We mould small plastic toys and their gears, and want to add a hand-sensing flying ball to our indoor range. It is a clear ball carried by rotors above it, which hovers over a child's hand and is sold as an impulse buy.

1. Volume is 500,000 a year. It is a cheap toy, and cost decides between options that both work.
2. It rises when a hand or the floor comes within about 30 cm below it, and otherwise sinks gently. The child has no other control in flight.
3. It must right itself after a push, and the ball must not spin under the rotors.
4. The rating for the pack is 3.7 V, 2.8 W in flight, and 0.09 h of hovering on a charge.
5. Mass is 32 g at most, because it will hit hands and faces.
6. It must lie fully assembled in our stock carton, 180 x 160 x 50 mm inside.
7. It charges from our stock lead: 5 V, barrel plug 2.0 x 0.6 mm. It must not be able to fly while charging.
8. A blade that strikes a finger must give way. Fingers and hair must not reach any gears.
9. A rotor held fast must not overheat anything (EN IEC 62115).
10. It must still fly after falls from 1.5 m onto a hard floor.
11. The ball should glitter like cut glass, with lights playing inside.
12. Our toolroom builds moulds with one slide at most. The assembly line has no soldering and no curing glue, and a wrongly connected lead must be impossible.

---

**What has to be lifted, and on how much power**

The carton limits the rotor. Along its 180 mm side a 150 mm rotor leaves 15 mm at each end for packing, and I don't want it smaller, because hover power falls as the disc grows. I aim for 28 g, which weighs 0.028 x 9.81 = 0.275 N. The disc is 0.0177 m², so the ideal power is 0.275^1.5 / √(2 x 1.2 x 0.0177) = 0.70 W. Small moulded blades waste about half, so I count on 1.4 W at the shafts. A 120 mm rotor would need 150/120 = 1.25 times as much, and the 2.8 W rating would be gone.

At 2,900 rpm, 1.4 W is 4.6 mN m, shared by two rotors. They must turn against each other, or the ball spins. A motor for each rotor saves the reversing gear, but a second 5 g motor brings the toy to 33 g, over the limit, and two smaller ones still add a motor, a driver and leads to a cheap toy. I take one coreless 8.5 x 20 mm motor and gear it to both rotors.

With 7:1 at an estimated 85 % efficiency, the motor gives 4.6 / 7 / 0.85 = 0.77 mN m at about 20,400 rpm. It can reach about 3,250 rpm at the rotors on 3.7 V. Lift goes with speed squared, so that is about 0.34 N, a quarter more than the weight. At the full 32 g the margin would shrink to less than 10 %, which is why I don't spend the mass allowance.

**Two directions from one pinion**

The rotors sit on one line: a 1.5 mm shaft for the upper one, inside a 2 mm tube for the lower. Two equal 56-tooth gears of module 0.3 lie one above the other. A long 8-tooth pinion drives the lower gear directly. Higher up it drives a 13-tooth idler, which turns the upper gear the other way. Both get 56/8 = 7:1. Bevel gears would also reverse the drive, but they need their depth set on assembly, and spur gears don't.

With the current limited, a jammed rotor sees about 10 mN m, so a tooth carries 10 / 8.4 = 1.2 N. At most that bends a pinion tooth's root with 6 x 1.2 x 0.7 / (1.4 x 0.4²) = 23 MPa, against about 40 for damp nylon; shocks are to be tested. Among the gears nylon always runs on acetal: nylon pinion and upper gear, acetal idler and lower gear. The teeth are small, so the centres may be only 0.08 mm out. One glass-filled nylon frame therefore holds motor, idler pin and mast foot. A nylon cover closes the gears in, and its neck carries two acetal bushes for the tube. Lift passes from gear hub to gear hub and into the lower bush.

In a fall on its top the upper head takes the blow. The lower hub guides the inner shaft from the tube's end up to its own top. If its nylon gave no hold at all, the shaft would be free from the tube's end upward, 32.4 mm below the upper head's pivot. A side force of 13 N there gives 13 x 32.4 / 0.331 = 1,270 MPa. Soft stainless steel would stay bent at a third of that, so the shaft is 420 hardened to 48 HRC, which yields at about 1,350 MPa. The hub bends along. Left free, the shaft would lean 1.23 mm at the hub's top. It gives 0.031 mm per newton there and the dry hub 0.045 mm, so they press on each other with 1.23 / 0.076 = 16 N. That puts 16 x 11.6 / 2.7 = 69 MPa on nylon that yields at about 80. A damp hub is softer and takes 8 N, or 34 MPa of about 40. These margins are thin, and the fall test has to bear them out. On the spike's tip 13 N would put 13 x 5 / 0.402 = 162 MPa on the nylon at the spike's foot, and bend the spike before the shaft. A fall's force has to be worked out, and the shaft thickened or the spike shortened to suit. The tube is hard-drawn stainless. Both are bought as wire and tube, and then formed or cut.

**Heads that right themselves**

Rigid blades would let the ball swing like a pendulum with little to damp it. So each pair of blades sits in a holder that can feather about its own length, tied by two links to a weighted flybar 9.8 mm above. The spinning bar keeps its plane when the body tips, and the links feather the blades against the tilt. A single flybar would save about 0.75 g and might do, but then only one rotor corrects. I take two. The same flybar serves both heads turned over, and all four links are alike.

The bar may rock 15° each way, which feathers the holder 10.9°. Both stop on the hub. The heads stand 34 mm apart: a fully rocked lower weight reaches 76.8 mm above the floor, and the upper blades, once swung out, stay above about 81 mm.

The blades turn on posts. A second post, on the trailing side, pushes each one up to speed. A blade that hits a finger swings back 10°, up to that post, and then has to bend. Struck from behind, as in a fall, it folds forward, up to 93°. They are polypropylene, 0.85 mm thick, which bends without cracking. The holders are acetal halves closed round the hub's trunnions by two screws. Hubs, flybars and links are nylon, because they snap together.

**A cut-glass ball without slides**

I split the 45 mm ball on an upright plane through the mast. Neck, sensors, jack and switch then all pass through the seam, and each shell opens straight. A split at the equator would leave the switch in the side of the lower half, which takes a slide. Each shell has five rings of 20 hollow facets round a rayed disc. A flat behind each facet keeps the wall near 1 mm, which matters for mass and for sink marks. The material is clear ABS.

Motor and cell hang on opposite sides: 5 g at 9.3 mm against 2.4 g at 12.1 mm leaves 17 g mm, or 0.6 mm of offset across the toy. An upright board fills the lower half. It holds a 940 nm emitter and a 38 kHz receiver that look down, with a black sleeve round the emitter so that the receiver sees echoes only. The slide switch lays the cell either on the toy or on the charger.

The 75 mAh cell gives 0.75 A in flight. Unchecked, a stalled motor would draw 3.3 A, so the controller ends each pulse at 1.8 A and shuts off after 0.3 s. Motor and cell leads end in two different keyed plugs.

At this volume the rigid plastic pieces are moulded; the emitter's sleeve is cut from silicone tubing and the cell's pad from foam tape. The frame's slide forms the board's screw seats, and the upper hub's bore is cored on a slide. So is the lower hub's: widening toward both ends, it would take a slide at each, so it narrows only from foot to top and one slide cores it from below. Motor, cell, switch, jack, sensors, connectors, screws and idler pin are bought.

**Building it**

The frame takes the idler pin, inner shaft with its gear, motor with its pinion, idler, and tube with its gear. The cover goes over the shafts and is screwed down, and a nylon sleeve is pressed on the tube above it. Each head is built on its own and pressed on, lower first. Then come the cell on foam tape, the board with two screws, and the plugs. The shells close round it with three pegs and two screws, and for service the screws come out and the shells are pulled off their pegs.

**Check against the brief**

- Volume: moulded and bought parts suit it, but mould cavities aren't planned. Cost: not costed. Both must be worked out before tooling.
- Sensing at 30 cm, and sinking gently beyond it: to be tested.
- Righting itself, and a ball that doesn't spin: both provided for, to be tested. Equal gearing doesn't ensure equal rotor torque, so some slow turning may remain. If it does, one rotor's blade pitch must change.
- Rating: 3.7 V x 0.75 A = 2.8 W, with no margin on estimated losses, so the draw has to be measured.
- Hovering time: 0.075 Ah / 0.75 A = 0.1 h, and about nine tenths is usable, so 0.09 h with nothing to spare. To be tested. The cell works at ten times its capacity, and a worn one will fall short, so a larger one has to be found before release. Hovering needs about 3.2 V, so the toy sinks before the cut-off at 3.0 V.
- Mass: 28 g against 32 g at most, met.
- Carton, 180 x 160 x 50 mm: met. The rotors take 150 mm, the height is 105 mm, and ball and flybars need 45 mm of depth with the blades in line.
- Charging lead and lock-out: met by a 5 V jack for 2.0 x 0.6 mm and the changeover switch.
- Blades that give way: missed. Against a finger they yield only 10° before they have to bend. Before release the trailing posts must move so that a struck blade can fold well back; how far, whether a folded upper blade then clears the lower flybar, and whether the blades still swing out at every start, has to be tested. Gears enclosed: met, with gaps of 0.1 mm at most round the shafts.
- Held rotor: current limited to 1.8 A and cut; heating to be tested.
- Falls from 1.5 m: open until shaft and spike are settled, then to be tested.
- Glitter and lights: provided for by faceted shells and four lamps on the board, which aren't drawn; the effect is to be judged on a sample.
- Moulds: met, with one slide at most. Line and leads: met. The board's soldering is done before the line.

The change to the blades isn't in the model yet: its trailing posts still stop a struck blade at 10°.

Two more points stay open. The motor's press fit loses about half its grip when the nylon is hot and damp, and all of it in the widest seat (0.08 - 0.05 - 0.04 mm). A fin of the rear shell stands 0.15 mm under the motor but can't stop it turning, so the sleeve needs a tighter fit. And at rest a drooping flybar weight can lie against a folded blade until the spin levels it; if it sticks at a start, the bar must rock less.

design.py (build123d, millimetres) builds the pieces and their assembly, and ends with product, the parts list, where each made piece names the folder of its shop programs. Its other words: bodies: what moves as one, the first standing still; joins: how the copies of a body hold; joints: a tree, each at 0 in the pose drawn; holds_by: the pair that keeps a setting, or hand, or load; stops: copies that meet at the end of a range; loops: pins that close a linkage; couples: gears, screws, belts and cables; cables: drawn only; order: each copy with the way it comes from, and how far; show: about six seconds of the product at work; stands: false if it is held, hung or bolted down; yearly: how many are made in a year; spec: the ratings, loads, sizes and flows of such a product; drives: what moves each axis; balances: it walks, flies, swims or balances; tolerances: datums, sizes and fits that matter, by piece. Part 1 of 2:

FILE: design.py
"""Infrared induction flying ball: one motor turns two coaxial rotors, each steadied by its own flybar."""

from functools import cache
from math import acos, asin, atan2, cos, degrees, hypot, pi, radians, sin, tan

from build123d import *


CCW, CW = 1, -1  # hand of the lower and of the upper rotor, seen from above
WALL = 1
DRAFT, POST_DRAFT = 1, 0.6
LEAD_IN = 0.3
PRESS = 0.06  # on the diameter, in moulded holes
FIRM_PRESS = 0.08  # the same round bushes, and on crush ribs
PINION_PRESS, PIN_PRESS = 0.05, 0.01  # the same on thin shafts, in holes that ground core pins form
PLAY = 0.1  # on the diameter, steel in moulded holes
SWING = 0.2  # on the diameter, moulding in moulding
SNUG = 0.05  # the same in the flybar's linkage and the idler, where play is lost motion
END_PLAY = 0.1

# Tapping screws 1.2 x 4, for a PH00 driver with a blade of 2
SCREW_D, SCREW_L, SCREW_HEAD_D, SCREW_HEAD_H = 1.2, 4, 2.3, 1
PILOT_D, CLEAR_D, SINK_D, BOSS_D = 0.95, 1.4, 2.5, 3.5

# Ball. Shells and board are drawn on the seam: X to the right, Y up, Z to the front
BALL_R = 22.5
SHELL_WALL, WALL_R = 1, 21.55  # the least wall, and a sphere that lies within it
FACETS = 20
FACET_RINGS = [(25, 4, 0.4), (34.5, 4.9, 0.5), (45.5, 6, 0.6), (58, 7.1, 0.7), (72, 7.8, 0.5)]  # angle from the pole, width, depth
STAR_R, STAR_TIP, RAY_RIDGE, RAY_VALLEY = 7.8, 22.35, 10, 12
RIM_R, RIM_DRAFT, LIP_R, LIP_H, LIP_GAP = 21.3, 3, 21.85, 0.8, 0.05
GATE_D = 1.4
TOP_SCREWS, TOP_BOSS_D, TOP_SEAT = [(-3.7, 19.6), (3.7, 19.6)], 4.1, 1
SIDE_PEGS = [(-16.7, 0), (16.7, 0)]
FOOT_PEG = (0, -12)
POST_D, REAR_FOOT_D = 3.2, 2.6
POST_RIB_T, POST_RIB_Z = 1, 1.2
PEG_D, PEG_L, CRUSH_RIBS, CRUSH_RIB_W = 1.4, 2, 3, 0.3
FIN_X, FIN_T, FIN_GAP = 12, 0.9, 0.15  # backstop under the motor
WINDOW_D = 3.4  # under the receiver
FLAT_R, FLAT_W = 21.8, 11.2  # finger flat, from which the switch's knob stands out 1.85

# Gears, heights from the ball's centre. Nylon always meets acetal, and teeth, pin and bearings are greased
MODULE, PRESSURE_ANGLE = 0.3, 20
PINION_TEETH, PINION_SHIFT, PINION_TIP_R, PINION_ROOT_R = 8, 0.2, 1.58, 0.88
IDLER_TEETH, IDLER_SHIFT, IDLER_TIP_R, IDLER_ROOT_R = 13, 0, 2.32, 1.55
GEAR_TEETH, GEAR_SHIFT, GEAR_TIP_R, GEAR_ROOT_R = 56, -0.5, 8.6, 7.85
RATIO = GEAR_TEETH / PINION_TEETH
# Centres: pinion to gear, idler to gear, pinion to idler. Each may be 0.08 out either way, and keeps backlash and a contact ratio over 1
CENTRES, IDLER_R, IDLER_CENTRES = 9.6, 10.3, 3.3
MOTOR_ANGLE = 165
IDLER_ANGLE = MOTOR_ANGLE + degrees(acos((CENTRES**2 + IDLER_R**2 - IDLER_CENTRES**2) / (2 * CENTRES * IDLER_R)))
GEAR_W, GEAR_HUB_D, GEAR_HUB_H = 1.4, 3.8, 2.7
GEAR_LIP = 0.5  # of the upper gear: it seats the outer shaft and guides the inner one
GEAR_HOLES, GEAR_HOLE_D, GEAR_HOLE_R = 6, 3.4, 4.8
LOWER_GEAR_Z = 8.3
UPPER_GEAR_Z = LOWER_GEAR_Z + 2 * GEAR_HUB_H + END_PLAY  # its upper face
PINION_Z, PINION_L = 8.1, 3.9
IDLER_Z, IDLER_W = 10.5, 3.4  # clear of the lower gear, which rises in flight
IDLER_LAND_D, IDLER_LAND_H = 1.8, 0.4  # top of its boss: the idler's gate passes outside it
IDLER_PIN_Z, IDLER_PIN_D, IDLER_PIN_L, IDLER_BOSS_D = 7.8, 1, 8, 2.6
IDLER_SEAT_TOP = IDLER_PIN_Z + IDLER_PIN_L + END_PLAY

# Frame and cover, heights from the ball's centre
FLOOR_Z, CASE_TOP = 7, 14.6
DECK_Z = FLOOR_Z + WALL
CASE_R, BAY_R, CASE_WALL = 10.1, 3.8, 1.2
COVER_SCREW_R, COVER_SCREW_ANGLE = 10.8, 60
FRAME_PIN_D, FRAME_PIN_L, SOCKET_D, SOCKET_DEPTH = 1.6, 2.2, 3.4, 8.5
STEP_D, STEP_Z, STEP_FLOOR = 3.2, 6, 1.4  # blind step bearing: its floor takes a blow on the spike
RELIEF_D, RELIEF_H = 7.2, 0.2  # in the deck, under the lower gear's gate
MOTOR_SLEEVE_H, MOTOR_SEAT_H, PINION_HOLE_D = 8, 7.5, 3.4  # glass-filled, it keeps 0.04 of its press when hot and damp
MOTOR_RIB_ANGLE = 20  # of the first crush rib that grips the motor; the web and the sleeve's weld line lie between two ribs
WEB_X, WEB_Z, WEB_L, WEB_T = 1.3, -5.4, 14.4, 1.5
CELL_WALL_X, CELL_WALL_T, CELL_WALL_W = 8.8, 1.3, 9.6  # carries the cell on its outer face
COLUMN_W, COLUMN_DEPTH, SEAT_GAP = 3.1, 4.5, 0.1
SPIGOT_H, SPIGOT_GAP, SPIGOT_LEAD = 0.4, 0.02, 0.15
NECK_D, NECK_BORE, NECK_TOP = 4.5, 2.5, 22.4
RIB_R, RIB_TOP = 4.2, 17.4
BUSH_D, BUSH_L, BUSH_CHAMFER = 3.5, 2.5, 0.15
BUSH_Z = UPPER_GEAR_Z + END_PLAY  # the lower bush takes the lift

# Coreless motor 8520 and pouch cell 501220
MOTOR_D, MOTOR_L, MOTOR_SHAFT_D, MOTOR_SHAFT_L, MOTOR_NOSE_D, MOTOR_NOSE_H = 8.5, 20, 1, 4, 3, 0.5
CELL_T, CELL_L, CELL_H, CELL_GAP = 5, 21, 12, 0.3
PAD_W, PAD_L, PAD_R, PAD_T = 9, 11, 1, 0.8
CELL_X = CELL_WALL_X + PAD_T + CELL_T / 2

# Board and its leaded parts, on the seam
BOARD_T, BOARD_Z, BOARD_R, BOARD_TOP = 0.8, 2.2, 20.9, -2  # in a fall its rim lands on the shell and spares the frame's pins
BOARD_LEFT, BOARD_STEP = -18.6, (7.2, -6.2)  # the step clears the cell
BOARD_SCREWS = [(-2.3, -3.9), (2.3, -3.9)]
LEAD_D, LEAD_HOLE_D, LEAD_OUT = 0.5, 0.8, 0.6
FINE_LEAD_D, FINE_HOLE_D = 0.3, 0.5  # of the motor's socket
SWITCH_ANGLE, SWITCH_R, SWITCH_BODY, KNOB_W, KNOB_L, SWITCH_TRAVEL = 50, 17.5, (8.8, 4.3, 4.4), 1.5, 4, 2
JACK_ANGLE, JACK_R, JACK_BODY, JACK_NOSE_D, JACK_NOSE_L = 23, 17.5, (4.2, 5.8, 4.4), 3.4, 1.7
JACK_BORE, JACK_PIN_D, JACK_DEPTH = 2.1, 0.6, 6  # for a 2.0 x 0.6 barrel plug
EMITTER_AT, EMITTER_BODY, LED_D, LED_OUT = (0, -16.2), (4.4, 4, 4.4), 3, 3  # T-1 lamp in a black right-angle housing
SHADE_D, SHADE_BORE = 3.8, 2.9
SHADE_L = BALL_R + EMITTER_AT[1] - EMITTER_BODY[1] / 2  # from the housing to the outside of the ball
RECEIVER_AT, RECEIVER_BODY, LENS_R, LENS_H = (-5.8, -16.2), (5, 2.8, 6.95), 2, 4.45  # TSOP382
MOTOR_SOCKET_AT, CELL_SOCKET_AT = (-2.4, -8.1), (5.2, -8.1)  # of two kinds, so that the leads can't be swapped
SOCKET_BODY, PLUG_BODY, PLUG_GRIP, PLUG_KEY = (5.9, 4.5, 6), (4.4, 3.1, 4.8), 2, (1.2, 0.7)  # the cell's: JST PH, 2 poles
MOTOR_SOCKET_BODY, MOTOR_PLUG_BODY, MOTOR_PLUG_GRIP, MOTOR_PLUG_KEY = (4.25, 3.2, 4.2), (3.2, 2.2, 3.2), 1.5, (1, 0.5)  # Molex PicoBlade, 2 poles
# Leads, from each part's place and from pin 1 on. The parts stand on the back of the board, so the rows of receiver and sockets run from right to left
SWITCH_LEADS = [(-2, 0.6), (0, 0.6), (2, 0.6), (-4.1, 0.6), (4.1, 0.6)]  # three contacts, and two tabs that take the finger's force
JACK_LEADS = [(0, 1.6), (0, -1.2)]
EMITTER_LEADS = [(-1.27, 1.2), (1.27, 1.2)]
RECEIVER_LEADS = [(2.54, 0), (0, 0), (-2.54, 0)]  # OUT, GND, VS
SOCKET_LEADS = [(1, 0.55), (-1, 0.55)]
MOTOR_SOCKET_LEADS = [(1.25 / 2, -0.45), (-1.25 / 2, -0.45)]
WIRE_D = 0.8

# Mast, heights from the floor
INNER_D, INNER_L = 1.5, 64  # length
INNER_END_D, INNER_TOP_L = 1.2, 4  # its knurled ends are stepped down, to pass through the bearings
OUTER_D, OUTER_WALL, OUTER_L = 2, 0.15, 22  # clear of the inner shaft, which runs in nylon at both ends
SHAFT_CHAMFER = 0.15
INNER_Z = BALL_R + STEP_Z
INNER_FOOT_L = LOWER_GEAR_Z + GEAR_HUB_H - STEP_Z  # the lower gear stops on this shoulder
OUTER_Z = BALL_R + UPPER_GEAR_Z - GEAR_HUB_H + GEAR_LIP
SLEEVE_D, SLEEVE_GAP = 3, 0.3
SLEEVE_Z = BALL_R + NECK_TOP + SLEEVE_GAP
HEAD_Z = {CCW: 54.5, CW: 88.5}

# Hubs, heights from the holder's pivot
HUB_D, HUB_TOP, GUIDE_DRAFT = 3.1, 13.2, 0.15  # the guide stays closer to the inner shaft than the outer shaft's bore
COLLAR_D, COLLAR_Z, COLLAR_TOP = 3.4, -3.2, -1.9
STEM_D, BARREL_Z, BARREL_TOP, STEM_TOP = 2.6, -1.2, 3.5, 11
SPIKE_D, SPIKE_TOP = 1.6, 16.5
KNOT_D, KNOT_W, KNOT_Z = 3.3, 1.4, 6
TRUNNION_D, TRUNNION_R = 1.5, 3.6
STOP_BAND = (7.9, 10.5)  # of the upper hub, inside the flybar's ring
CHEEK_D, CHEEK_FACE_D, CHEEK_Y = 2.5, 2, 1.9
RAMP_W, RAMP_Y, RAMP_FOOT, RAMP_TOP = 1.3, 1.2, 1.1, 2.5  # spreads the flybar's ring on its way down

# Blade holders, heights from their pivot
HOLDER_Z, PLATE_TOP, SEAM_Z, CAP_TOP = -1.3, -0.5, 1.25, 3
PIVOT_R, PIVOT_D, PIVOT_TOP = 9.5, 1.8, 2.7
HOLDER_W, WAIST_L, WAIST_W, BLOCK_L = 5.6, 14, 7, 13
STOP_AT, STOP_D, HORN_W = (4.2, -2.3), 2, 3  # from the blade's pivot, on the trailing side
STOP_PEG_D, STOP_PEG_L = 1.2, 0.8  # ties the post's top to the cap
STOP_PEG_SLOT = 0.3  # its seat is this much longer on the line to the mast, and snug across, where the blade pushes
ARM_D, ARM_L = 2, 5.4  # stalk of each ball: its whole root lies inside the holder
HOLDER_SCREW_R, HOLDER_BOSS_D, HOLDER_BOSS_Z, SINK_H = 5.1, 2.3, -2, 0.9
BASE_HOLE_D, KEEL_W, KEEL_Z = 3.9, 2, -1.6

# Flybars and links
LEAD, ROCK_RANGE = 30, 15  # the flybar's lead on its holder and its rock each way
FLYBAR_L, ROD_D = 82, 1.5
WEIGHT_D, WEIGHT_RIM, WEIGHT_H = 8, 3.9, 5.2
RING_H, RING_SIDE, RING_END, RING_WALL = 2.5, 2.4, 5.4, 0.9
BLEND_X, BLEND_L, BLEND_D = 5.6, 2, 2
STUB_D, STUB_L = 1, 0.55
BUFFER_T, BUFFER_SLIT = 0.9, 0.9  # ribs in the ring that stop it on the hub, slit so that it still springs
STUD_OFFSET, STUD_D, STUD_NECK_D, STUD_ROOT_D, STUD_L = 4.8, 1.7, 1.1, 1.5, 4
LINK_L, LINK_D, EYE_D, EYE_W, EYE_MOUTH_D = 9.8, 1.3, 3.1, 1.4, 1.5
EYE_EDGE = 0.25
EYE_SLIT = 0.5  # faces the mast, and lets the eye spring over its ball

# Blades: x from the pivot, y toward the leading edge
ROTOR_D = 150
BLADE_L = ROTOR_D / 2 - PIVOT_R
ROOT_T = SEAM_Z - PLATE_TOP - 2 * END_PLAY
BLADE_LAG, BLADE_FOLD = 10, 93  # swing back to the post and forward to the block
NECK_Y = STOP_AT[1] * cos(radians(BLADE_LAG)) + STOP_AT[0] * sin(radians(BLADE_LAG)) + STOP_D / 2
BLADE_PLAN = [(7.4, NECK_Y, 3), (14.2, -11.8, 4), (BLADE_L, -6, 1.5), (BLADE_L, 3.2, 7), (5.8, 4.6, 2), (3.6, HOLDER_W / 2, 1.5)]  # x, y, corner radius
BLADE_Y = (8, 0, -16)
BLADE_ROWS = [(-8, (0, 0, 0), ROOT_T), (3.7, (0, 0, 0), ROOT_T), (5.8, (3.4, 0.3, -7), 1.1), (8.2, (2.2, 1.7, -6.5), 0.85), (72, (1.6, 1.3, -7.2), 0.85)]  # x, heights at BLADE_Y, thickness

BEARING = {CCW: -24, CW: 36}
ROCK = {CCW: 4.5, CW: 4.5}
FOLD = {CCW: (42, 42), CW: (54, 24)}

ON_BASE = (Align.CENTER, Align.CENTER, Align.MIN)
UNDER_BASE = (Align.CENTER, Align.CENTER, Align.MAX)


def polar(r, angle):
    return r * cos(radians(angle)), r * sin(radians(angle))


def tilt_for(rock):
    """The holder's tilt that the links give for this rock of the flybar."""
    return degrees(asin(STUD_OFFSET * sin(radians(rock)) / HOLDER_STUD[1]))


MOTOR_AT, IDLER_AT = polar(CENTRES, MOTOR_ANGLE), polar(IDLER_R, IDLER_ANGLE)
BAYS = [MOTOR_AT, IDLER_AT]
CASE_LEAN = (CASE_TOP - DECK_Z) * tan(radians(DRAFT))
COVER_SCREWS = [polar(COVER_SCREW_R, COVER_SCREW_ANGLE + turn) for turn in (0, 180)]
HOLDER_STUD = polar(hypot(STUD_OFFSET, STUD_OFFSET), LEAD + 45)  # under the flybar's ball
TILT_RANGE = tilt_for(ROCK_RANGE)
TILT = {hand: tilt_for(rock) for hand, rock in ROCK.items()}
CAP_HOLE_D = (HUB_D + 2 * CAP_TOP * sin(radians(TILT_RANGE))) / cos(radians(TILT_RANGE))  # its rim is the rocking stop
RING_Y = CHEEK_Y + SNUG
BUFFER_X = ((HUB_D**2 - BUFFER_SLIT**2) ** 0.5 + RING_H * sin(radians(ROCK_RANGE))) / 2 / cos(radians(ROCK_RANGE))
HUB_SEAT_TOP = OUTER_Z + OUTER_L - HEAD_Z[CCW]
SLEEVE_L = HEAD_Z[CCW] + COLLAR_Z - SLEEVE_Z - SLEEVE_GAP
SWITCH_PLACE = Rot(0, 0, SWITCH_ANGLE) * Pos(0, -SWITCH_R)
JACK_PLACE = Rot(0, 0, JACK_ANGLE) * Pos(0, -JACK_R)
LEADED_PARTS = {
    "SW1": (SWITCH_PLACE, SWITCH_LEADS, LEAD_HOLE_D),
    "J1": (JACK_PLACE, JACK_LEADS, LEAD_HOLE_D),
    "J2": (Pos(CELL_SOCKET_AT), SOCKET_LEADS, LEAD_HOLE_D),
    "J3": (Pos(MOTOR_SOCKET_AT), MOTOR_SOCKET_LEADS, FINE_HOLE_D),
    "D5": (Pos(EMITTER_AT), EMITTER_LEADS, LEAD_HOLE_D),
    "U3": (Pos(RECEIVER_AT), RECEIVER_LEADS, LEAD_HOLE_D),
}


def led_in_hole(d, depth, lead_in=LEAD_IN):
    """A hole from the origin along -Z, with a mouth of 30 degrees."""
    with BuildPart() as hole:
        with BuildSketch(Plane.XZ):
            Polygon((0, 0), (0, -depth), (d / 2, -depth), (d / 2, -lead_in), (d / 2 + lead_in * tan(radians(30)), 0), align=None)
        revolve(axis=Axis.Z)
    return hole.part


# ---------------------------------------------------------------- ball


def peak(corners, height):
    """Flat faces from an outline just behind the seam to a tip over the pole."""
    base = [Vector(x, y, -1) for x, y in corners]
    sides = [Face(Wire.make_polygon([a, b, (0, 0, height)])) for a, b in zip(base, base[1:] + base[:1])]
    return Solid(Shell([Face(Wire.make_polygon(base[::-1])), *sides]))


def pyramid(radius, angle, turn):
    """Its faces touch a sphere of this radius at this angle from the pole."""
    height = radius / cos(radians(angle))
    corner_r = (height + 1) / tan(radians(angle)) / cos(pi / FACETS)
    return peak([polar(corner_r, turn + k * 360 / FACETS) for k in range(FACETS)], height)


def facet_turn(ring):
    return 180 / FACETS * (1 - ring % 2)


@cache
def faceted_room():
    """The inside of a shell: a flat behind each facet keeps the wall even."""
    with BuildPart() as room:
        with BuildSketch():
            Circle(RIM_R)
        extrude(amount=RIM_R - 0.1, taper=RIM_DRAFT)
        for ring, (angle, _, depth) in enumerate(FACET_RINGS):
            add(pyramid(BALL_R - depth - SHELL_WALL, angle, facet_turn(ring)), mode=Mode.INTERSECT)
        add(pyramid(STAR_TIP * cos(radians(RAY_VALLEY)) - SHELL_WALL, RAY_VALLEY, facet_turn(0)), mode=Mode.INTERSECT)
    return room.part


def lens(width, depth):
    """The hollow of one facet, on the ball's pole."""
    rim = (width / 2, (BALL_R**2 - width**2 / 4) ** 0.5)
    with BuildPart() as hollow:
        with BuildSketch(Plane.XZ):
            with BuildLine():
                radius = TangentArc((0, BALL_R - depth), rim, tangent=(1, 0), mode=Mode.PRIVATE).radius
                arc = CenterArc((0, BALL_R - depth + radius), radius, -90, degrees(asin(0.55 * width / radius)))
                Polyline(arc @ 1, ((arc @ 1).X, BALL_R + 1), (0, BALL_R + 1), arc @ 0)
            make_face()
        revolve(axis=Axis.Z)
    return hollow.part


@cache
def faceted_dome():
    """The outside of a shell: staggered rings of lenses leave six-sided facets round a rayed disc."""
    with BuildPart() as dome:
        with BuildSketch(Plane.XZ):
            Circle(BALL_R)
            Rectangle(BALL_R + 1, BALL_R + 1, align=Align.MIN, mode=Mode.INTERSECT)
        revolve(axis=Axis.Z)
        with BuildPart(mode=Mode.SUBTRACT):  # the disc is sunk within a round rim
            with BuildSketch(Plane.XY.offset(BALL_R + 1)):
                Circle(STAR_R + 0.2)
            extrude(amount=-4, taper=RIM_DRAFT)
            rays = [polar((STAR_TIP + 1) / tan(radians(RAY_VALLEY if k % 2 else RAY_RIDGE)), k * 180 / FACETS) for k in range(2 * FACETS)]
            add(peak(rays, STAR_TIP), mode=Mode.SUBTRACT)
        for ring, (angle, width, depth) in enumerate(FACET_RINGS):
            for first in (0, 1):  # neighbours overlap, so every other one at a time
                with Locations(*[Rot(0, 0, k * 360 / FACETS + facet_turn(ring)) * Rot(0, angle, 0) for k in range(first, FACETS, 2)]):
                    add(lens(width, depth), mode=Mode.SUBTRACT, clean=False)
    return dome.part


@cache
def seam_openings():
    """The ways through the seam for neck, emitter, receiver, jack and switch knob."""
    reach, start = BALL_R + 1, RIM_R - 4
    with BuildPart() as ways:
        with BuildSketch(Plane.XZ.offset(-start)):
            Circle((NECK_D + PLAY) / 2)
        extrude(amount=start - reach)
        with BuildSketch(Plane.XZ.offset(start)):
            Circle((SHADE_D + SWING) / 2)
            with Locations((RECEIVER_AT[0], (BOARD_Z - LENS_H) / 2)):
                SlotCenterToCenter(LENS_H - BOARD_Z, WINDOW_D, rotation=90)
        extrude(amount=reach - start)
        with BuildSketch(Plane.XZ.rotated((0, 0, JACK_ANGLE)).offset(start)):
            Circle((JACK_NOSE_D + 2 * SWING) / 2)
        extrude(amount=reach - start)
        with BuildSketch(Plane.XZ.rotated((0, 0, SWITCH_ANGLE)).offset(start)):
            RectangleRounded(KNOB_W + SWITCH_TRAVEL + 4 * SWING, KNOB_W + 4 * SWING, 0.4)
        extrude(amount=reach - start)
    return ways.part


def beyond_flat(angle, r):
    """All that lies outside a drafted plane, which stands r from the centre on the seam."""
    with BuildPart() as outside:
        with Locations(Rot(0, 0, angle) * Pos(0, -r) * Rot(-DRAFT, 0, 0)):
            Box(BALL_R, BALL_R, BALL_R, align=(Align.CENTER, Align.MAX, Align.CENTER))
    return outside.part


def lip_gaps(switch_angle, more):
    """The seam's lip ends at the top screws and at the finger flat."""
    with BuildSketch() as gaps:
        with Locations((0, BALL_R)):
            Rectangle(2 * TOP_SCREWS[1][0] + TOP_BOSS_D + 1 + more, 10)
        with Locations(Rot(0, 0, switch_angle) * Pos(0, -BALL_R)):
            Rectangle(FLAT_W + more, 10)
    return gaps.sketch


def shell_blank(foot_d, foot_z, switch_angle):
    """What both shells share: the faceted dome, its posts and ribs, the finger flat, and the socket for the frame's pin."""
    socket_z = CASE_R + END_PLAY
    with BuildPart() as blank:
        add(faceted_dome())
        add(beyond_flat(switch_angle, FLAT_R), mode=Mode.SUBTRACT)
        with BuildPart(mode=Mode.SUBTRACT):
            add(faceted_room())
            add(beyond_flat(switch_angle, FLAT_R - SHELL_WALL), mode=Mode.SUBTRACT)
        with BuildPart():  # posts
            for places, d, z in ((TOP_SCREWS, TOP_BOSS_D, 0), (SIDE_PEGS, POST_D, 0), ([FOOT_PEG], foot_d, foot_z), ([(0, DECK_Z)], SOCKET_D, socket_z)):
                with BuildSketch(Plane.XY.offset(z)):
                    with Locations(*places):
                        Circle(d / 2)
                extrude(amount=BALL_R, taper=-POST_DRAFT)
            with BuildSketch(Plane.XY.offset(POST_RIB_Z)):  # ribs from the side posts to the wall
                with PolarLocations(SIDE_PEGS[1][0] + POST_D / 2 - 0.2, 2):
                    Rectangle(BALL_R, POST_RIB_T, align=(Align.MIN, Align.CENTER))
            extrude(amount=BALL_R, taper=-POST_DRAFT)
            Sphere(WALL_R, mode=Mode.INTERSECT)
        with BuildSketch(Plane.XY.offset(socket_z)):
            with Locations((0, DECK_Z)):
                Circle((FRAME_PIN_D + SWING) / 2)
        extrude(amount=SOCKET_DEPTH, taper=POST_DRAFT, mode=Mode.SUBTRACT)
        with BuildSketch(Plane.XY.offset(WALL_R)):  # gate mark
            Circle(GATE_D / 2)
        extrude(amount=BALL_R - WALL_R)
    return blank.part


@cache
def peg_socket():
    """From the origin along -Z. Its ribs crush on the peg, so the post round it isn't stretched."""
    with BuildPart() as socket:
        with BuildSketch():
            Circle((PEG_D + SWING) / 2)
            with PolarLocations(PEG_D / 2, CRUSH_RIBS):
                Rectangle(PEG_D / 2, CRUSH_RIB_W, mode=Mode.SUBTRACT)
            Circle((PEG_D - FIRM_PRESS) / 2)
        extrude(amount=-PEG_L - 0.5)
        Cone(PEG_D / 2 - 0.1, PEG_D / 2 + 0.15, 0.4, align=UNDER_BASE)
    return socket.part


@cache
def make_front_shell():
    foot_z = BOARD_Z + BOARD_T
    with BuildPart() as shell:
        add(shell_blank(POST_D, foot_z, SWITCH_ANGLE))
        with BuildSketch():  # rebate for the lip
            Circle(LIP_R + LIP_GAP)
            Circle(RIM_R - 0.2, mode=Mode.SUBTRACT)
            add(lip_gaps(SWITCH_ANGLE, 0), mode=Mode.SUBTRACT)
        extrude(amount=LIP_H + END_PLAY, mode=Mode.SUBTRACT)
        for places, z in ((SIDE_PEGS, 0), ([FOOT_PEG], foot_z)):
            with Locations(*[Pos(*at, z) * Rot(180, 0, 0) for at in places]):
                add(peg_socket(), mode=Mode.SUBTRACT)
        with BuildSketch():
            with Locations(*TOP_SCREWS):
                Circle(CLEAR_D / 2)
        extrude(amount=TOP_SEAT, mode=Mode.SUBTRACT)
        add(screw_wells(), mode=Mode.SUBTRACT)
        add(seam_openings(), mode=Mode.SUBTRACT)
    return shell.part


def screw_wells():
    with BuildPart() as wells:
        with BuildSketch(Plane.XY.offset(TOP_SEAT)):
            with Locations(*TOP_SCREWS):
                Circle(SINK_D / 2)
        extrude(amount=BALL_R, taper=-POST_DRAFT)
    return wells.part


@cache
def make_rear_shell():
    """Drawn dome up like the front shell, and turned over about the mast."""
    with BuildPart() as shell:
        add(shell_blank(REAR_FOOT_D, -BOARD_Z, -SWITCH_ANGLE))
        with BuildPart():  # fin under the motor
            with BuildSketch():
                with Locations((FIN_X, FLOOR_Z - MOTOR_L - FIN_GAP)):
                    Rectangle(FIN_T, BALL_R, align=(Align.CENTER, Align.MAX))
            extrude(amount=BALL_R, taper=-POST_DRAFT)
            Sphere(WALL_R, mode=Mode.INTERSECT)
        with BuildSketch():  # lip
            Circle(LIP_R)
            Circle(RIM_R, mode=Mode.SUBTRACT)
            add(lip_gaps(-SWITCH_ANGLE, SWING), mode=Mode.SUBTRACT)
        extrude(amount=-LIP_H)
        for places, z, length in ((SIDE_PEGS, 0, PEG_L), ([FOOT_PEG], -BOARD_Z, BOARD_T + PEG_L)):
            with BuildSketch(Plane.XY.offset(z)):
                with Locations(*places):
                    Circle(PEG_D / 2)
            extrude(amount=-length)
            chamfer(shell.faces(Select.LAST).group_by(Axis.Z)[0].edges(), 0.3)
        with Locations(*[Pos(at) * Rot(180, 0, 0) for at in TOP_SCREWS]):
            add(led_in_hole(PILOT_D, SCREW_L - 0.3), mode=Mode.SUBTRACT)
        add(seam_openings(), rotation=(0, 180, 0), mode=Mode.SUBTRACT)
    return shell.part


# ---------------------------------------------------------------- frame


def case_outline():
    with BuildSketch() as outline:
        Circle(CASE_R)
        with Locations(*BAYS):
            Circle(BAY_R)
        with Locations(*COVER_SCREWS):
            Circle(BOSS_D / 2)
    return outline.sketch


@cache
def make_frame():
    """Gear case, with the motor's sleeve, the board's web and the cell's wall under its floor."""
    sleeve_r = MOTOR_D / 2 + CASE_WALL
    under = Plane.XY.offset(FLOOR_Z)
    with BuildPart() as frame:
        with BuildSketch(under):  # floor
            add(case_outline())
            with Locations(MOTOR_AT):
                Circle(sleeve_r)
        extrude(amount=WALL)
        with Locations((0, 0, DECK_Z)):  # gear case
            height = CASE_TOP - DECK_Z
            for places, r in (([(0, 0)], CASE_R), (BAYS, BAY_R), (COVER_SCREWS, BOSS_D / 2)):
                with Locations(*places):
                    Cone(r, r - CASE_LEAN, height, align=ON_BASE)
            for places, r in (([(0, 0)], CASE_R - CASE_WALL), (BAYS, BAY_R - CASE_WALL)):
                with Locations(*places):
                    Cone(r, r + CASE_LEAN, height, align=ON_BASE, mode=Mode.SUBTRACT)
        with BuildSketch(under):  # motor sleeve
            with Locations(MOTOR_AT):
                Circle(sleeve_r)
        extrude(amount=-MOTOR_SLEEVE_H, taper=DRAFT)
        with BuildSketch(under):  # cell's wall
            with Locations((CELL_WALL_X - CELL_WALL_T / 2, 0)):
                Rectangle(CELL_WALL_T, CELL_WALL_W)
        extrude(amount=WEB_Z - FLOOR_Z, taper=DRAFT)
        with BuildSketch(under):  # web
            with Locations((WEB_X, SEAT_GAP + WEB_T / 2 - BOARD_Z)):
                Rectangle(WEB_L, WEB_T)
        extrude(amount=WEB_Z - FLOOR_Z, taper=DRAFT)
        with BuildSketch(under):  # screw columns
            with Locations(*[(x, 2 * SEAT_GAP + COLUMN_DEPTH / 2 - BOARD_Z) for x, _ in BOARD_SCREWS]):
                RectangleRounded(COLUMN_W, COLUMN_DEPTH, 0.6)
        extrude(amount=WEB_Z - FLOOR_Z, taper=DRAFT)
        with BuildSketch(Plane.XZ.offset(BOARD_Z)):  # seats for the board
            with Locations(*BOARD_SCREWS):
                Circle(SINK_D / 2)
        extrude(amount=-0.6)
        with BuildSketch(Plane.XZ.offset(BOARD_Z)):
            with Locations(*BOARD_SCREWS):
                Circle(PILOT_D / 2)
        extrude(amount=BOARD_T - SCREW_L - 0.6, mode=Mode.SUBTRACT)
        with Locations((*MOTOR_AT, FLOOR_Z)):
            seat_r = (MOTOR_D - FIRM_PRESS) / 2
            mouth_r, relief_h = seat_r + LEAD_IN, FLOOR_Z - WEB_Z - MOTOR_SLEEVE_H
            Cylinder(seat_r, MOTOR_SEAT_H, align=UNDER_BASE, mode=Mode.SUBTRACT)
            with Locations((0, 0, -MOTOR_SEAT_H)):  # lead-in
                Cone(mouth_r, seat_r, MOTOR_SLEEVE_H - MOTOR_SEAT_H, align=UNDER_BASE, mode=Mode.SUBTRACT)
            with Locations((0, 0, -MOTOR_SLEEVE_H)):  # clears the web
                Cone(mouth_r + relief_h * tan(radians(DRAFT)), mouth_r, relief_h, align=UNDER_BASE, mode=Mode.SUBTRACT)
            Cylinder(PINION_HOLE_D / 2, WALL, align=ON_BASE, mode=Mode.SUBTRACT)
        with BuildSketch(under):  # the sleeve stands clear of the motor between its crush ribs
            with Locations(MOTOR_AT):
                Circle((MOTOR_D + PLAY) / 2)
                with PolarLocations(MOTOR_D / 2, CRUSH_RIBS, MOTOR_RIB_ANGLE):
                    Rectangle(WALL, CRUSH_RIB_W, mode=Mode.SUBTRACT)
        extrude(amount=-MOTOR_SLEEVE_H, mode=Mode.SUBTRACT)
        with BuildSketch(Plane.XY.offset(DECK_Z)):  # relief
            Circle(RELIEF_D / 2)
        extrude(amount=-RELIEF_H, mode=Mode.SUBTRACT)
        with BuildSketch(Plane.XY.offset(STEP_Z - STEP_FLOOR)):  # step bearing
            Circle(STEP_D / 2)
        extrude(amount=LOWER_GEAR_Z - END_PLAY - STEP_Z + STEP_FLOOR)
        with Locations((0, 0, LOWER_GEAR_Z - END_PLAY)):
            add(led_in_hole(INNER_END_D + PLAY, LOWER_GEAR_Z - END_PLAY - STEP_Z), mode=Mode.SUBTRACT)
        with BuildSketch(Plane.XY.offset(DECK_Z)):  # boss that holds the idler's pin, and the idler above the lower gear
            with Locations(IDLER_AT):
                Circle(IDLER_BOSS_D / 2)
        extrude(amount=IDLER_Z - END_PLAY - IDLER_LAND_H - DECK_Z)
        with Locations((*IDLER_AT, IDLER_Z - END_PLAY)):
            Cylinder(IDLER_LAND_D / 2, IDLER_LAND_H, align=UNDER_BASE)
            add(led_in_hole(IDLER_PIN_D - PIN_PRESS, IDLER_Z - END_PLAY - IDLER_PIN_Z), mode=Mode.SUBTRACT)
        with Locations(*[(*at, CASE_TOP) for at in COVER_SCREWS]):
            add(led_in_hole(PILOT_D, SCREW_L), mode=Mode.SUBTRACT)
        for side in (1, -1):  # pins for the shells' sockets
            with BuildSketch(Plane.XZ.offset(side * (CASE_R - 0.5))):
                with Locations((0, DECK_Z)):
                    Circle(FRAME_PIN_D / 2)
            extrude(amount=side * (FRAME_PIN_L + 0.5))
            chamfer(frame.faces().sort_by(Axis.Y)[0 if side > 0 else -1].edges(), 0.3)
    return frame.part


@cache
def make_gear_cover():
    """Lid of the gear case; its neck carries the two bushes. The spigot fills the bays too, and so clocks it at the idler."""
    top, over_idler = CASE_TOP + WALL, IDLER_Z + IDLER_W + END_PLAY
    ring_r, plug_r = (r - CASE_WALL + CASE_LEAN - SPIGOT_GAP for r in (CASE_R, BAY_R))
    with BuildPart() as cover:
        with BuildSketch(Plane.XY.offset(CASE_TOP)):
            add(case_outline())
        extrude(amount=WALL)
        with Locations((0, 0, CASE_TOP)):  # spigot
            Cone(ring_r - SPIGOT_LEAD, ring_r, SPIGOT_H, align=UNDER_BASE)
            Cylinder(ring_r - WALL, SPIGOT_H, align=UNDER_BASE, mode=Mode.SUBTRACT)
            with Locations(*BAYS):
                Cone(plug_r - SPIGOT_LEAD, plug_r, SPIGOT_H, align=UNDER_BASE)
        with BuildSketch(Plane.XY.offset(top)):
            Circle(NECK_D / 2)
        extrude(amount=NECK_TOP - top, taper=POST_DRAFT)
        for plane in (Plane.XZ, Plane.YZ):  # ribs
            with BuildSketch(plane):
                Polygon((-RIB_R - 2, top), (RIB_R + 2, top), (RIB_R, RIB_TOP), (-RIB_R, RIB_TOP), align=None)
            extrude(amount=WALL / 2, both=True)
        with BuildSketch(Plane.XY.offset(CASE_TOP)):
            Circle(NECK_BORE / 2)
        extrude(amount=NECK_TOP - CASE_TOP, taper=-POST_DRAFT, mode=Mode.SUBTRACT)
        with Locations((0, 0, NECK_TOP)):  # bush seats
            add(led_in_hole(BUSH_D - FIRM_PRESS, BUSH_L, 0.1), mode=Mode.SUBTRACT)
        with Locations(Pos(0, 0, CASE_TOP) * Rot(180, 0, 0)):
            add(led_in_hole(BUSH_D - FIRM_PRESS, BUSH_Z + BUSH_L - CASE_TOP), mode=Mode.SUBTRACT)
        with BuildSketch(Plane.XY.offset(over_idler)):  # blind seat for the top of the idler's pin
            with Locations(IDLER_AT):
                Circle(IDLER_BOSS_D / 2)
        extrude(amount=IDLER_SEAT_TOP + 0.6 - over_idler)
        with Locations(Pos(*IDLER_AT, over_idler) * Rot(180, 0, 0)):
            add(led_in_hole(IDLER_PIN_D + SNUG, IDLER_SEAT_TOP - over_idler), mode=Mode.SUBTRACT)
        with BuildSketch(Plane.XY.offset(CASE_TOP)):
            with Locations(*COVER_SCREWS):
                Circle(CLEAR_D / 2)
        extrude(amount=WALL, mode=Mode.SUBTRACT)
    return cover.part


def make_bush():
    """Each goes into its seat with the longer chamfer first, and the gated end last."""
    r, face_r = BUSH_D / 2, BUSH_D / 2 - BUSH_CHAMFER
    with BuildPart() as bush:
        with BuildSketch(Plane.XZ):
            Polygon((0, 0), (face_r, 0), (r, BUSH_CHAMFER), (r, BUSH_L - LEAD_IN), (face_r, BUSH_L), (0, BUSH_L), align=None)
        revolve(axis=Axis.Z)
        Hole((OUTER_D + PLAY) / 2)
    return bush.part


# ---------------------------------------------------------------- gears and shafts


def gear_outline(teeth, shift, tip_r, root_r):
    """Involute teeth, the first on +X. The backlash, 0.06 to 0.08, is in the centres."""
    angle = radians(PRESSURE_ANGLE)
    pitch_r = MODULE * teeth / 2
    base_r = pitch_r * cos(angle)
    thickness = MODULE * (pi / 2 + 2 * shift * tan(angle))

    def half_tooth(r):
        roll = acos(min(base_r / r, 1))
        return degrees(thickness / (2 * pitch_r) + tan(angle) - angle - tan(roll) + roll)

    start = max(base_r, root_r)
    radii = [start + (tip_r - start) * share for share in (0, 0.45, 1)]
    with BuildLine() as tooth:
        for side in (-1, 1):
            flank = [polar(r, side * half_tooth(r)) for r in radii]
            ThreePointArc(*flank)
            if root_r < base_r:
                Line(polar(root_r, side * half_tooth(base_r)), flank[0])
        CenterArc((0, 0), tip_r, -half_tooth(tip_r), 2 * half_tooth(tip_r))
        CenterArc((0, 0), root_r, half_tooth(start), 360 / teeth - 2 * half_tooth(start))
    return Face(Wire([edge.rotate(Axis.Z, k * 360 / teeth) for k in range(teeth) for edge in tooth.edges()]))


def main_gear():
    with BuildPart() as gear:
        with BuildSketch():
            add(gear_outline(GEAR_TEETH, GEAR_SHIFT, GEAR_TIP_R, GEAR_ROOT_R))
            with PolarLocations(GEAR_HOLE_R, GEAR_HOLES):
                Circle(GEAR_HOLE_D / 2, mode=Mode.SUBTRACT)
        extrude(amount=GEAR_W)
        Cylinder(GEAR_HUB_D / 2, GEAR_HUB_H, align=ON_BASE)
    return gear.part


def tube_seat(depth):
    """The outer shaft's press seat, from the origin along +Z. The shorter one, the gear's, holds 20 mN m."""
    with BuildPart() as seat:
        add(led_in_hole(OUTER_D - PRESS, depth), rotation=(180, 0, 0))
    return seat.part


def make_lower_gear():
    """Pressed on the inner shaft's knurl, until its mouth meets the shoulder."""
    with BuildPart() as gear:
        add(main_gear())
        with Locations((0, 0, GEAR_HUB_H)):
            add(led_in_hole(INNER_END_D - PRESS, GEAR_HUB_H), mode=Mode.SUBTRACT)
    return gear.part


def make_upper_gear():
    with BuildPart() as gear:
        add(main_gear())
        add(tube_seat(GEAR_HUB_H - GEAR_LIP), mode=Mode.SUBTRACT)
        with Locations((0, 0, GEAR_HUB_H)):
            add(led_in_hole(INNER_D + PLAY, GEAR_HUB_H, 0.15), mode=Mode.SUBTRACT)
    return gear.part


def make_pinion():
    """Long enough to drive the lower gear and, above it, the idler."""
    with BuildPart() as pinion:
        extrude(gear_outline(PINION_TEETH, PINION_SHIFT, PINION_TIP_R, PINION_ROOT_R), amount=PINION_L)
        add(led_in_hole(MOTOR_SHAFT_D - PINION_PRESS, FLOOR_Z + MOTOR_SHAFT_L - PINION_Z), rotation=(180, 0, 0), mode=Mode.SUBTRACT)
    return pinion.part


def make_idler():
    """Reverses the drive for the upper gear; it shares 1.5 of its face with the pinion."""
    with BuildPart() as idler:
        extrude(gear_outline(IDLER_TEETH, IDLER_SHIFT, IDLER_TIP_R, IDLER_ROOT_R), amount=IDLER_W)
        add(led_in_hole(IDLER_PIN_D + SNUG, IDLER_W), rotation=(180, 0, 0), mode=Mode.SUBTRACT)
    return idler.part


def rod(d, length, edge):
    with BuildPart() as pin:
        Cylinder(d / 2, length, align=ON_BASE)
        chamfer(pin.edges().filter_by(GeomType.CIRCLE), edge)
    return pin.part


def tube(d, bore, length):
    with BuildPart() as piece:
        with BuildSketch():
            Circle(d / 2)
            Circle(bore / 2, mode=Mode.SUBTRACT)
        extrude(amount=length)
    return piece.part


def inner_shaft_profile():
    """Radius and height, from the foot to the top."""
    r, end_r, top = INNER_D / 2, INNER_END_D / 2, INNER_L - INNER_TOP_L
    return [(0, 0), (end_r - SHAFT_CHAMFER, 0), (end_r, SHAFT_CHAMFER), (end_r, INNER_FOOT_L - LEAD_IN), (r, INNER_FOOT_L), (r, top), (end_r, top + LEAD_IN), (end_r, INNER_L - SHAFT_CHAMFER), (end_r - SHAFT_CHAMFER, INNER_L), (0, INNER_L)]


def make_inner_shaft():
    """Hardened, it springs back from 13 N on the upper head. The knurls under gear and hub rise to 1.35, and are drawn smooth"""
    with BuildPart() as shaft:
        with BuildSketch(Plane.XZ):
            Polygon(*inner_shaft_profile(), align=None)
        revolve(axis=Axis.Z)
    return shaft.part


def make_outer_shaft():
    return tube(OUTER_D, OUTER_D - 2 * OUTER_WALL, OUTER_L)


def make_mast_sleeve():
    """Covers the outer shaft between the neck and the lower hub."""
    with BuildPart() as sleeve:
        with BuildSketch():
            Circle(SLEEVE_D / 2)
        extrude(amount=SLEEVE_L, taper=POST_DRAFT)
        add(led_in_hole(OUTER_D - PRESS, SLEEVE_L, 0.15), rotation=(180, 0, 0), mode=Mode.SUBTRACT)
    return sleeve.part


# ---------------------------------------------------------------- rotor heads


def hub(profile, hand):
    """A turned body with the holder's trunnions and the flybar's two sockets; the flybar lies along X."""
    with BuildPart() as body:
        add(profile)
        with Locations(Rot(0, 0, -hand * LEAD) * Rot(0, 90, 0)):
            with BuildPart(mode=Mode.PRIVATE) as trunnions:
                Cylinder(TRUNNION_D / 2, 2 * TRUNNION_R - TRUNNION_D)
                with Locations((0, 0, TRUNNION_R - TRUNNION_D / 2), (0, 0, TRUNNION_D / 2 - TRUNNION_R)):
                    Sphere(TRUNNION_D / 2)
            add(trunnions.part)
        with PolarLocations(0, 2):  # fills the nook between barrel and trunnion, which the mould could not leave
            with Locations((HUB_D / 2, -hand * HUB_D / 4 * tan(radians(LEAD)))):
                Box(0.5, HUB_D / 2 * tan(radians(LEAD)), TRUNNION_D, align=(Align.MAX, Align.CENTER, Align.CENTER))
        with BuildSketch(Plane.YZ):  # ramps
            with Locations((0, LINK_L)):
                Polygon((CHEEK_Y, 0), (CHEEK_Y, RAMP_FOOT), (RAMP_Y, RAMP_TOP), (-RAMP_Y, RAMP_TOP), (-CHEEK_Y, RAMP_FOOT), (-CHEEK_Y, 0), align=None)
        extrude(amount=RAMP_W / 2, both=True)
        for side in (1, -1):
            with Locations(Pos(0, side * CHEEK_Y, LINK_L) * Rot(-90 * side, 0, 0)):
                Cone(CHEEK_D / 2, CHEEK_FACE_D / 2, 1, align=UNDER_BASE)
                Cylinder((STUB_D + SNUG) / 2, STUB_L, align=UNDER_BASE, mode=Mode.SUBTRACT)
    return body.part


def hub_bore(hand):
    """The press seat on the shaft. Above it the lower hub guides the inner shaft, and the upper hub takes its knurled end.

    Both narrow only from foot to top, so one slide cores each from below.
    """
    with BuildPart() as bore:
        if hand == CCW:
            top_r = (INNER_D + PLAY) / 2
            foot_r = top_r + (HUB_TOP - HUB_SEAT_TOP) * tan(radians(GUIDE_DRAFT))
            with BuildSketch(Plane.XZ):
                Polygon((0, HUB_SEAT_TOP), (foot_r, HUB_SEAT_TOP), (top_r, HUB_TOP), (0, HUB_TOP), align=None)
            revolve(axis=Axis.Z)
            seat = tube_seat(HUB_SEAT_TOP - COLLAR_Z)
        else:
            top = INNER_Z + INNER_L - HEAD_Z[CW]
            seat_r, end_r, step = (INNER_D - PRESS) / 2, (INNER_END_D - PRESS) / 2, top - INNER_TOP_L
            with BuildSketch(Plane.XZ):
                Polygon((0, step), (seat_r, step), (end_r, step + LEAD_IN), (end_r, top), (0, top), align=None)
            revolve(axis=Axis.Z)
            seat = led_in_hole(2 * seat_r, step - COLLAR_Z).rotate(Axis.X, 180)
        with Locations((0, 0, COLLAR_Z)):
            add(seat)
    return bore.part


def make_lower_hub():
    with BuildPart() as body:
        with BuildSketch(Plane.XZ) as outline:
            Polygon((0, COLLAR_Z), (COLLAR_D / 2, COLLAR_Z), (COLLAR_D / 2, COLLAR_TOP), (HUB_D / 2, COLLAR_TOP), (HUB_D / 2, HUB_TOP), (0, HUB_TOP), align=None)
            for end in (0, -1):
                fillet(outline.vertices().group_by(Axis.Y)[end].sort_by(Axis.X)[-1], 0.3)
        revolve(axis=Axis.Z)
        add(hub(body.part, CCW), mode=Mode.REPLACE)
        add(hub_bore(CCW), mode=Mode.SUBTRACT)
    return body.part


def make_upper_hub():
    stem_r, spike_r = STEM_D / 2, SPIKE_D / 2
    with BuildPart() as body:
        with BuildSketch(Plane.XZ):
            with BuildLine():
                side = Polyline((0, SPIKE_TOP), (0, COLLAR_Z), (COLLAR_D / 2 - 0.2, COLLAR_Z), (COLLAR_D / 2, COLLAR_Z + 0.2), (COLLAR_D / 2, COLLAR_TOP), (stem_r, COLLAR_TOP), (stem_r, BARREL_Z - 0.2), (HUB_D / 2, BARREL_Z), (HUB_D / 2, BARREL_TOP), (stem_r, BARREL_TOP + 0.3), (stem_r, STEM_TOP), (spike_r, STEM_TOP + 0.5), (spike_r, SPIKE_TOP - 2))
                Spline(side @ 1, (0, SPIKE_TOP), tangents=((0, 1), (-1, 0)), tangent_scalars=(1.6, 0.6))
            make_face()
        revolve(axis=Axis.Z)
        with BuildSketch(Plane.XZ):
            with Locations((0, KNOT_Z)):
                Circle(KNOT_D / 2)
        extrude(amount=KNOT_W / 2, both=True)
        with BuildSketch(Plane.XY.offset(STOP_BAND[0])):
            Circle(HUB_D / 2)
        extrude(amount=STOP_BAND[1] - STOP_BAND[0])
        add(hub(body.part, CW), mode=Mode.REPLACE)
        add(hub_bore(CW), mode=Mode.SUBTRACT)
    return body.part


@cache
def ball_stud(root_d, length):
    """A ball at the origin, on a stalk along -Y."""
    neck_y = -((STUD_D**2 - STUD_NECK_D**2) ** 0.5) / 2
    with BuildPart() as stud:
        with BuildSketch():
            with BuildLine():
                ThreePointArc((0, STUD_D / 2), (STUD_D / 2, 0), (STUD_NECK_D / 2, neck_y))
                Polyline((STUD_NECK_D / 2, neck_y), (STUD_NECK_D / 2, -EYE_W), (STUD_ROOT_D / 2, -EYE_W - 1), (root_d / 2, -length), (0, -length), (0, STUD_D / 2))
            make_face()
        revolve(axis=Axis.Y)
    return stud.part


def holder_outline():
    with BuildSketch() as outline:
        SlotCenterToCenter(2 * PIVOT_R, HOLDER_W)
        Ellipse(WAIST_L / 2, WAIST_W / 2)
        with PolarLocations(PIVOT_R, 2):
            root = Vector(0, -(HOLDER_W - HORN_W) / 2 + 0.1)
            SlotCenterPoint((root + Vector(STOP_AT)) / 2, STOP_AT, HORN_W)
        fillet([v for v in outline.vertices() if 0.1 < abs(v.X) - PIVOT_R < HOLDER_W / 2], 1)
    return outline.sketch


@cache
def make_lower_holder_base():
    """Carries the blades on its posts and the links on its balls."""
    with BuildPart() as base:
        with BuildSketch(Plane.XY.offset(HOLDER_Z)):
            add(holder_outline())
        extrude(amount=PLATE_TOP - HOLDER_Z)
        chamfer(base.edges().group_by(Axis.Z)[0], 0.2)
        with BuildSketch(Plane.XY.offset(PLATE_TOP)):
            add(holder_outline())
            Rectangle(BLOCK_L, WAIST_L, mode=Mode.INTERSECT)
            with PolarLocations(PIVOT_R, 2):
                with Locations(STOP_AT):
                    Circle(STOP_D / 2)
        extrude(amount=SEAM_Z - PLATE_TOP)
        with BuildSketch(Plane.XY.offset(SEAM_Z)):  # pegs on the stop posts
            with PolarLocations(PIVOT_R, 2):
                with Locations(STOP_AT):
                    Circle(STOP_PEG_D / 2)
        extrude(amount=STOP_PEG_L)
        chamfer(base.edges().group_by(Axis.Z)[-1], 0.15)
        with BuildSketch(Plane.XY.offset(PLATE_TOP)):  # blade pivots
            with PolarLocations(PIVOT_R, 2):
                Circle(PIVOT_D / 2)
        extrude(amount=PIVOT_TOP - PLATE_TOP)
        chamfer(base.edges().group_by(Axis.Z)[-1], 0.3)
        with BuildSketch(Plane.XY.offset(HOLDER_Z)):  # screw bosses
            with PolarLocations(HOLDER_SCREW_R, 2):
                Circle(HOLDER_BOSS_D / 2)
        extrude(amount=HOLDER_BOSS_Z - HOLDER_Z)
        fillet(base.edges().group_by(Axis.Z)[0], 0.3)
        with BuildSketch(Plane.XY.offset(HOLDER_Z)):  # keel under the trunnions' bed
            Rectangle(2 * HOLDER_SCREW_R, KEEL_W)
        extrude(amount=KEEL_Z - HOLDER_Z)
        with PolarLocations(0, 2):
            with Locations(Pos(HOLDER_STUD) * Rot(0, 0, LEAD)):
                add(ball_stud(ARM_D, ARM_L))
        Hole(BASE_HOLE_D / 2)
        with PolarLocations(HOLDER_SCREW_R, 2):
            Hole(PILOT_D / 2)
        with BuildSketch(Plane.YZ):  # bed of the trunnions
            with Locations((0, SEAM_Z)):
                SlotCenterToCenter(2 * SEAM_Z, TRUNNION_D + PLAY, rotation=90)
        extrude(amount=TRUNNION_R + END_PLAY, both=True, mode=Mode.SUBTRACT)
    return base.part

@cache
def make_lower_holder_cap():
    """Holds the tops of pivots and stop posts, so that a struck blade loads both plates in their planes."""
    with BuildPart() as cap:
        with BuildSketch(Plane.XY.offset(SEAM_Z)):
            add(holder_outline())
        extrude(amount=CAP_TOP - SEAM_Z)
        fillet(cap.edges().group_by(Axis.Z)[-1], 0.5)
        with BuildSketch(Plane.XY.offset(SEAM_Z)):  # tongues that close the trunnions' bed
            Rectangle(2 * TRUNNION_R, TRUNNION_D)
        extrude(amount=(TRUNNION_D + PLAY) / 2 - SEAM_Z)
        with PolarLocations(PIVOT_R, 2):
            Hole((PIVOT_D + PLAY) / 2)
        with BuildSketch(Plane.XY.offset(SEAM_Z)):  # seats of the stop posts' pegs
            post = Vector(PIVOT_R, 0) + Vector(STOP_AT)
            with PolarLocations(post.length, 2, start_angle=degrees(atan2(post.Y, post.X))):
                SlotCenterToCenter(STOP_PEG_SLOT, STOP_PEG_D + SNUG)
        extrude(amount=STOP_PEG_L + END_PLAY, mode=Mode.SUBTRACT)
        Hole(CAP_HOLE_D / 2)
        with Locations((0, 0, CAP_TOP)):
            with PolarLocations(HOLDER_SCREW_R, 2):
                CounterBoreHole(CLEAR_D / 2, SINK_D / 2, SINK_H)
    return cap.part


def mirrored(piece):
    with BuildPart() as other_hand:
        add(piece)
        mirror(about=Plane.XZ, mode=Mode.REPLACE)
    return other_hand.part


def make_upper_holder_base():
    return mirrored(make_lower_holder_base())


def make_upper_holder_cap():
    return mirrored(make_lower_holder_cap())


def blade_sheet(top, bottom):
    """The cambered skin that a blade is cut from; top and bottom give each face's offset from the thickness."""
    with BuildPart() as sheet:
        for x, heights, thickness in BLADE_ROWS:
            with BuildSketch(Plane.YZ.offset(x)):
                with BuildLine():
                    upper, lower = ([(y, z + face(thickness)) for y, z in zip(BLADE_Y, heights)] for face in (top, bottom))
                    for points in (upper, lower):
                        if any(heights):
                            ThreePointArc(*points)
                        else:
                            Line(points[0], points[-1])
                    Line(upper[0], lower[0])
                    Line(upper[-1], lower[-1])
                make_face()
        loft(ruled=True)
    return sheet.part


@cache
def make_lower_blade():
    with BuildPart() as blade:
        with BuildSketch() as plan:
            Polygon((0, NECK_Y), *[(x, y) for x, y, _ in BLADE_PLAN], (0, HOLDER_W / 2), align=None)
            for x, y, radius in BLADE_PLAN:
                fillet(plan.vertices().sort_by_distance((x, y))[0], radius)
            Circle(HOLDER_W / 2)
            Circle((PIVOT_D + SWING) / 2, mode=Mode.SUBTRACT)
        extrude(amount=10, both=True)
        add(blade_sheet(lambda t: t / 2, lambda t: -t / 2), mode=Mode.INTERSECT)
    return blade.part


def make_upper_blade():
    return mirrored(make_lower_blade())


def make_flybar():
    """The same above and below: turned over, it serves the other hand."""
    weight_x = (FLYBAR_L - WEIGHT_D) / 2
    with BuildPart(mode=Mode.PRIVATE) as weight:
        with BuildSketch(Plane.XZ) as section:
            with BuildLine():
                for side in (1, -1):
                    TangentArc((0, side * WEIGHT_H / 2), (WEIGHT_D / 2, side * WEIGHT_RIM / 2), tangent=(1, 0))
                Line((0, -WEIGHT_H / 2), (0, WEIGHT_H / 2))
                Line((WEIGHT_D / 2, -WEIGHT_RIM / 2), (WEIGHT_D / 2, WEIGHT_RIM / 2))
            make_face()
            fillet(section.vertices().group_by(Axis.X)[-1], 0.5)
        revolve(axis=Axis.Z)
    with BuildPart(mode=Mode.PRIVATE) as stem:  # the rod swells into the ring and into each weight
        with BuildSketch(Plane.XZ):
            rim_x = weight_x - WEIGHT_D / 2
            half = [(BLEND_X, BLEND_D / 2), (BLEND_X + BLEND_L, ROD_D / 2), (rim_x - 0.7, ROD_D / 2), (rim_x + 0.3, ROD_D / 2 + 0.5), (rim_x + 0.3, 0)]
            Polygon(*half, *[(-x, r) for x, r in half[::-1]], align=None)
        revolve(axis=Axis.X)
    with BuildPart() as bar:
        with BuildSketch() as eye:
            Polygon((RING_END, 0), (RING_SIDE, RING_Y), (-RING_SIDE, RING_Y), (-RING_END, 0), (-RING_SIDE, -RING_Y), (RING_SIDE, -RING_Y), align=None)
            fillet(eye.vertices(), 0.8)
        extrude(offset(eye.sketch, RING_WALL, mode=Mode.PRIVATE), amount=RING_H / 2, both=True)
        chamfer(bar.edges().group_by(Axis.Z)[0] + bar.edges().group_by(Axis.Z)[-1], 0.2)
        add(stem.part)
        with PolarLocations(weight_x, 2):
            add(weight.part)
        with PolarLocations(0, 2):
            with Locations((STUD_OFFSET, STUD_OFFSET)):
                add(ball_stud(STUD_ROOT_D, STUD_L))
        with BuildSketch() as opening:
            add(eye.sketch)
            with GridLocations(2 * BUFFER_X + BUFFER_T, BUFFER_SLIT + RING_Y, 2, 2):
                Rectangle(BUFFER_T, RING_Y, mode=Mode.SUBTRACT)
        extrude(opening.sketch, amount=RING_H, both=True, mode=Mode.SUBTRACT)
        for side in (1, -1):  # pivot stubs
            with Locations(Pos(0, side * RING_Y) * Rot(90 * side, 0, 0)):
                Cylinder(STUB_D / 2, STUB_L, align=ON_BASE)
    return bar.part


def make_link():
    """Hangs from the origin; each eye snaps over a ball."""
    eyes = [(0, 0), (0, -LINK_L)]
    with BuildPart() as link:
        with BuildSketch():
            with Locations(*eyes):
                Circle(EYE_D / 2)
        extrude(amount=EYE_W / 2, both=True)
        chamfer(link.edges().filter_by(GeomType.CIRCLE), EYE_EDGE)
        with Locations((0, -LINK_L / 2)):
            Cylinder(LINK_D / 2, LINK_L, rotation=(90, 0, 0))
        with BuildSketch():  # the eyes run out into the rod
            for end, turn in zip(eyes, (0, 180)):
                with Locations(Pos(end) * Rot(0, 0, turn)):
                    Polygon((-EYE_D / 2 + 0.3, -0.7), (0, -EYE_D - 0.2), (EYE_D / 2 - 0.3, -0.7), align=None)
        extrude(amount=EYE_W / 2 - EYE_EDGE, both=True)
        with Locations(*eyes):
            Sphere((STUD_D + SNUG) / 2, mode=Mode.SUBTRACT)
            Hole(EYE_MOUTH_D / 2)
            Box(EYE_D, EYE_SLIT, 2 * EYE_W, align=(Align.MIN, Align.CENTER, Align.CENTER), mode=Mode.SUBTRACT)
    return link.part


# ---------------------------------------------------------------- electrics


def board_outline():
    with BuildSketch() as outline:
        Circle(BOARD_R)
        Polygon((BOARD_LEFT, BOARD_TOP), (BOARD_STEP[0], BOARD_TOP), BOARD_STEP, (BOARD_R, BOARD_STEP[1]), (BOARD_R, -BOARD_R - 1), (BOARD_LEFT, -BOARD_R - 1), align=None, mode=Mode.INTERSECT)
        fillet([v for v in outline.vertices() if abs(v.X) > 1], 0.6)
        with Locations(Rot(0, 0, SWITCH_ANGLE) * Pos(0, SHELL_WALL + 2 * SWING - FLAT_R)):  # clears the finger flat
            Rectangle(BOARD_R, BOARD_R, align=(Align.CENTER, Align.MAX), mode=Mode.SUBTRACT)
    return outline.sketch


def make_board():
    with BuildPart() as board:
        with BuildSketch():
            add(board_outline())
            with Locations(*BOARD_SCREWS):
                Circle(CLEAR_D / 2, mode=Mode.SUBTRACT)
            with Locations(FOOT_PEG):
                Circle((PEG_D + SWING) / 2, mode=Mode.SUBTRACT)
            for place, leads, hole_d in LEADED_PARTS.values():
                with Locations(*[place * Pos(lead) for lead in leads]):
                    Circle(hole_d / 2, mode=Mode.SUBTRACT)
        extrude(amount=BOARD_T)
    return board.part


def leaded_body(size, leads, lead_d=LEAD_D):
    """A case on the back of the board, with its leads through it."""
    with BuildPart() as body:
        Box(*size, align=UNDER_BASE)
        with Locations(*leads):
            Cylinder(lead_d / 2, BOARD_T + LEAD_OUT, align=ON_BASE)
    return body.part


def make_switch_case():
    with BuildPart() as case:
        add(leaded_body(SWITCH_BODY, SWITCH_LEADS))
        with Locations((0, -SWITCH_BODY[1] / 2, -BOARD_Z)):
            Box(KNOB_W + SWITCH_TRAVEL, 1, KNOB_W + PLAY, mode=Mode.SUBTRACT)
            with Locations((0, 1.05, 0)):
                Box(2 * KNOB_W + SWITCH_TRAVEL, 1 + PLAY, 2 * KNOB_W + PLAY, mode=Mode.SUBTRACT)
    return case.part


def make_switch_slider():
    with BuildPart() as slider:
        with Locations((0, -SWITCH_BODY[1] / 2 + 1.05, -BOARD_Z)):
            Box(2 * KNOB_W, 1, 2 * KNOB_W)
            Box(KNOB_W, KNOB_L + 1.05, KNOB_W, align=(Align.CENTER, Align.MAX, Align.CENTER))
    return slider.part


def make_jack():
    mouth = Pos(0, -JACK_BODY[1] / 2 - JACK_NOSE_L, -BOARD_Z) * Rot(90, 0, 0)
    with BuildPart() as jack:
        add(leaded_body(JACK_BODY, JACK_LEADS))
        with Locations(mouth):
            Cylinder(JACK_NOSE_D / 2, JACK_NOSE_L, align=UNDER_BASE)
            Cylinder(JACK_BORE / 2, JACK_DEPTH, align=UNDER_BASE, mode=Mode.SUBTRACT)
            with Locations((0, 0, -1)):
                Cylinder(JACK_PIN_D / 2, JACK_DEPTH - 1, align=UNDER_BASE)
    return jack.part
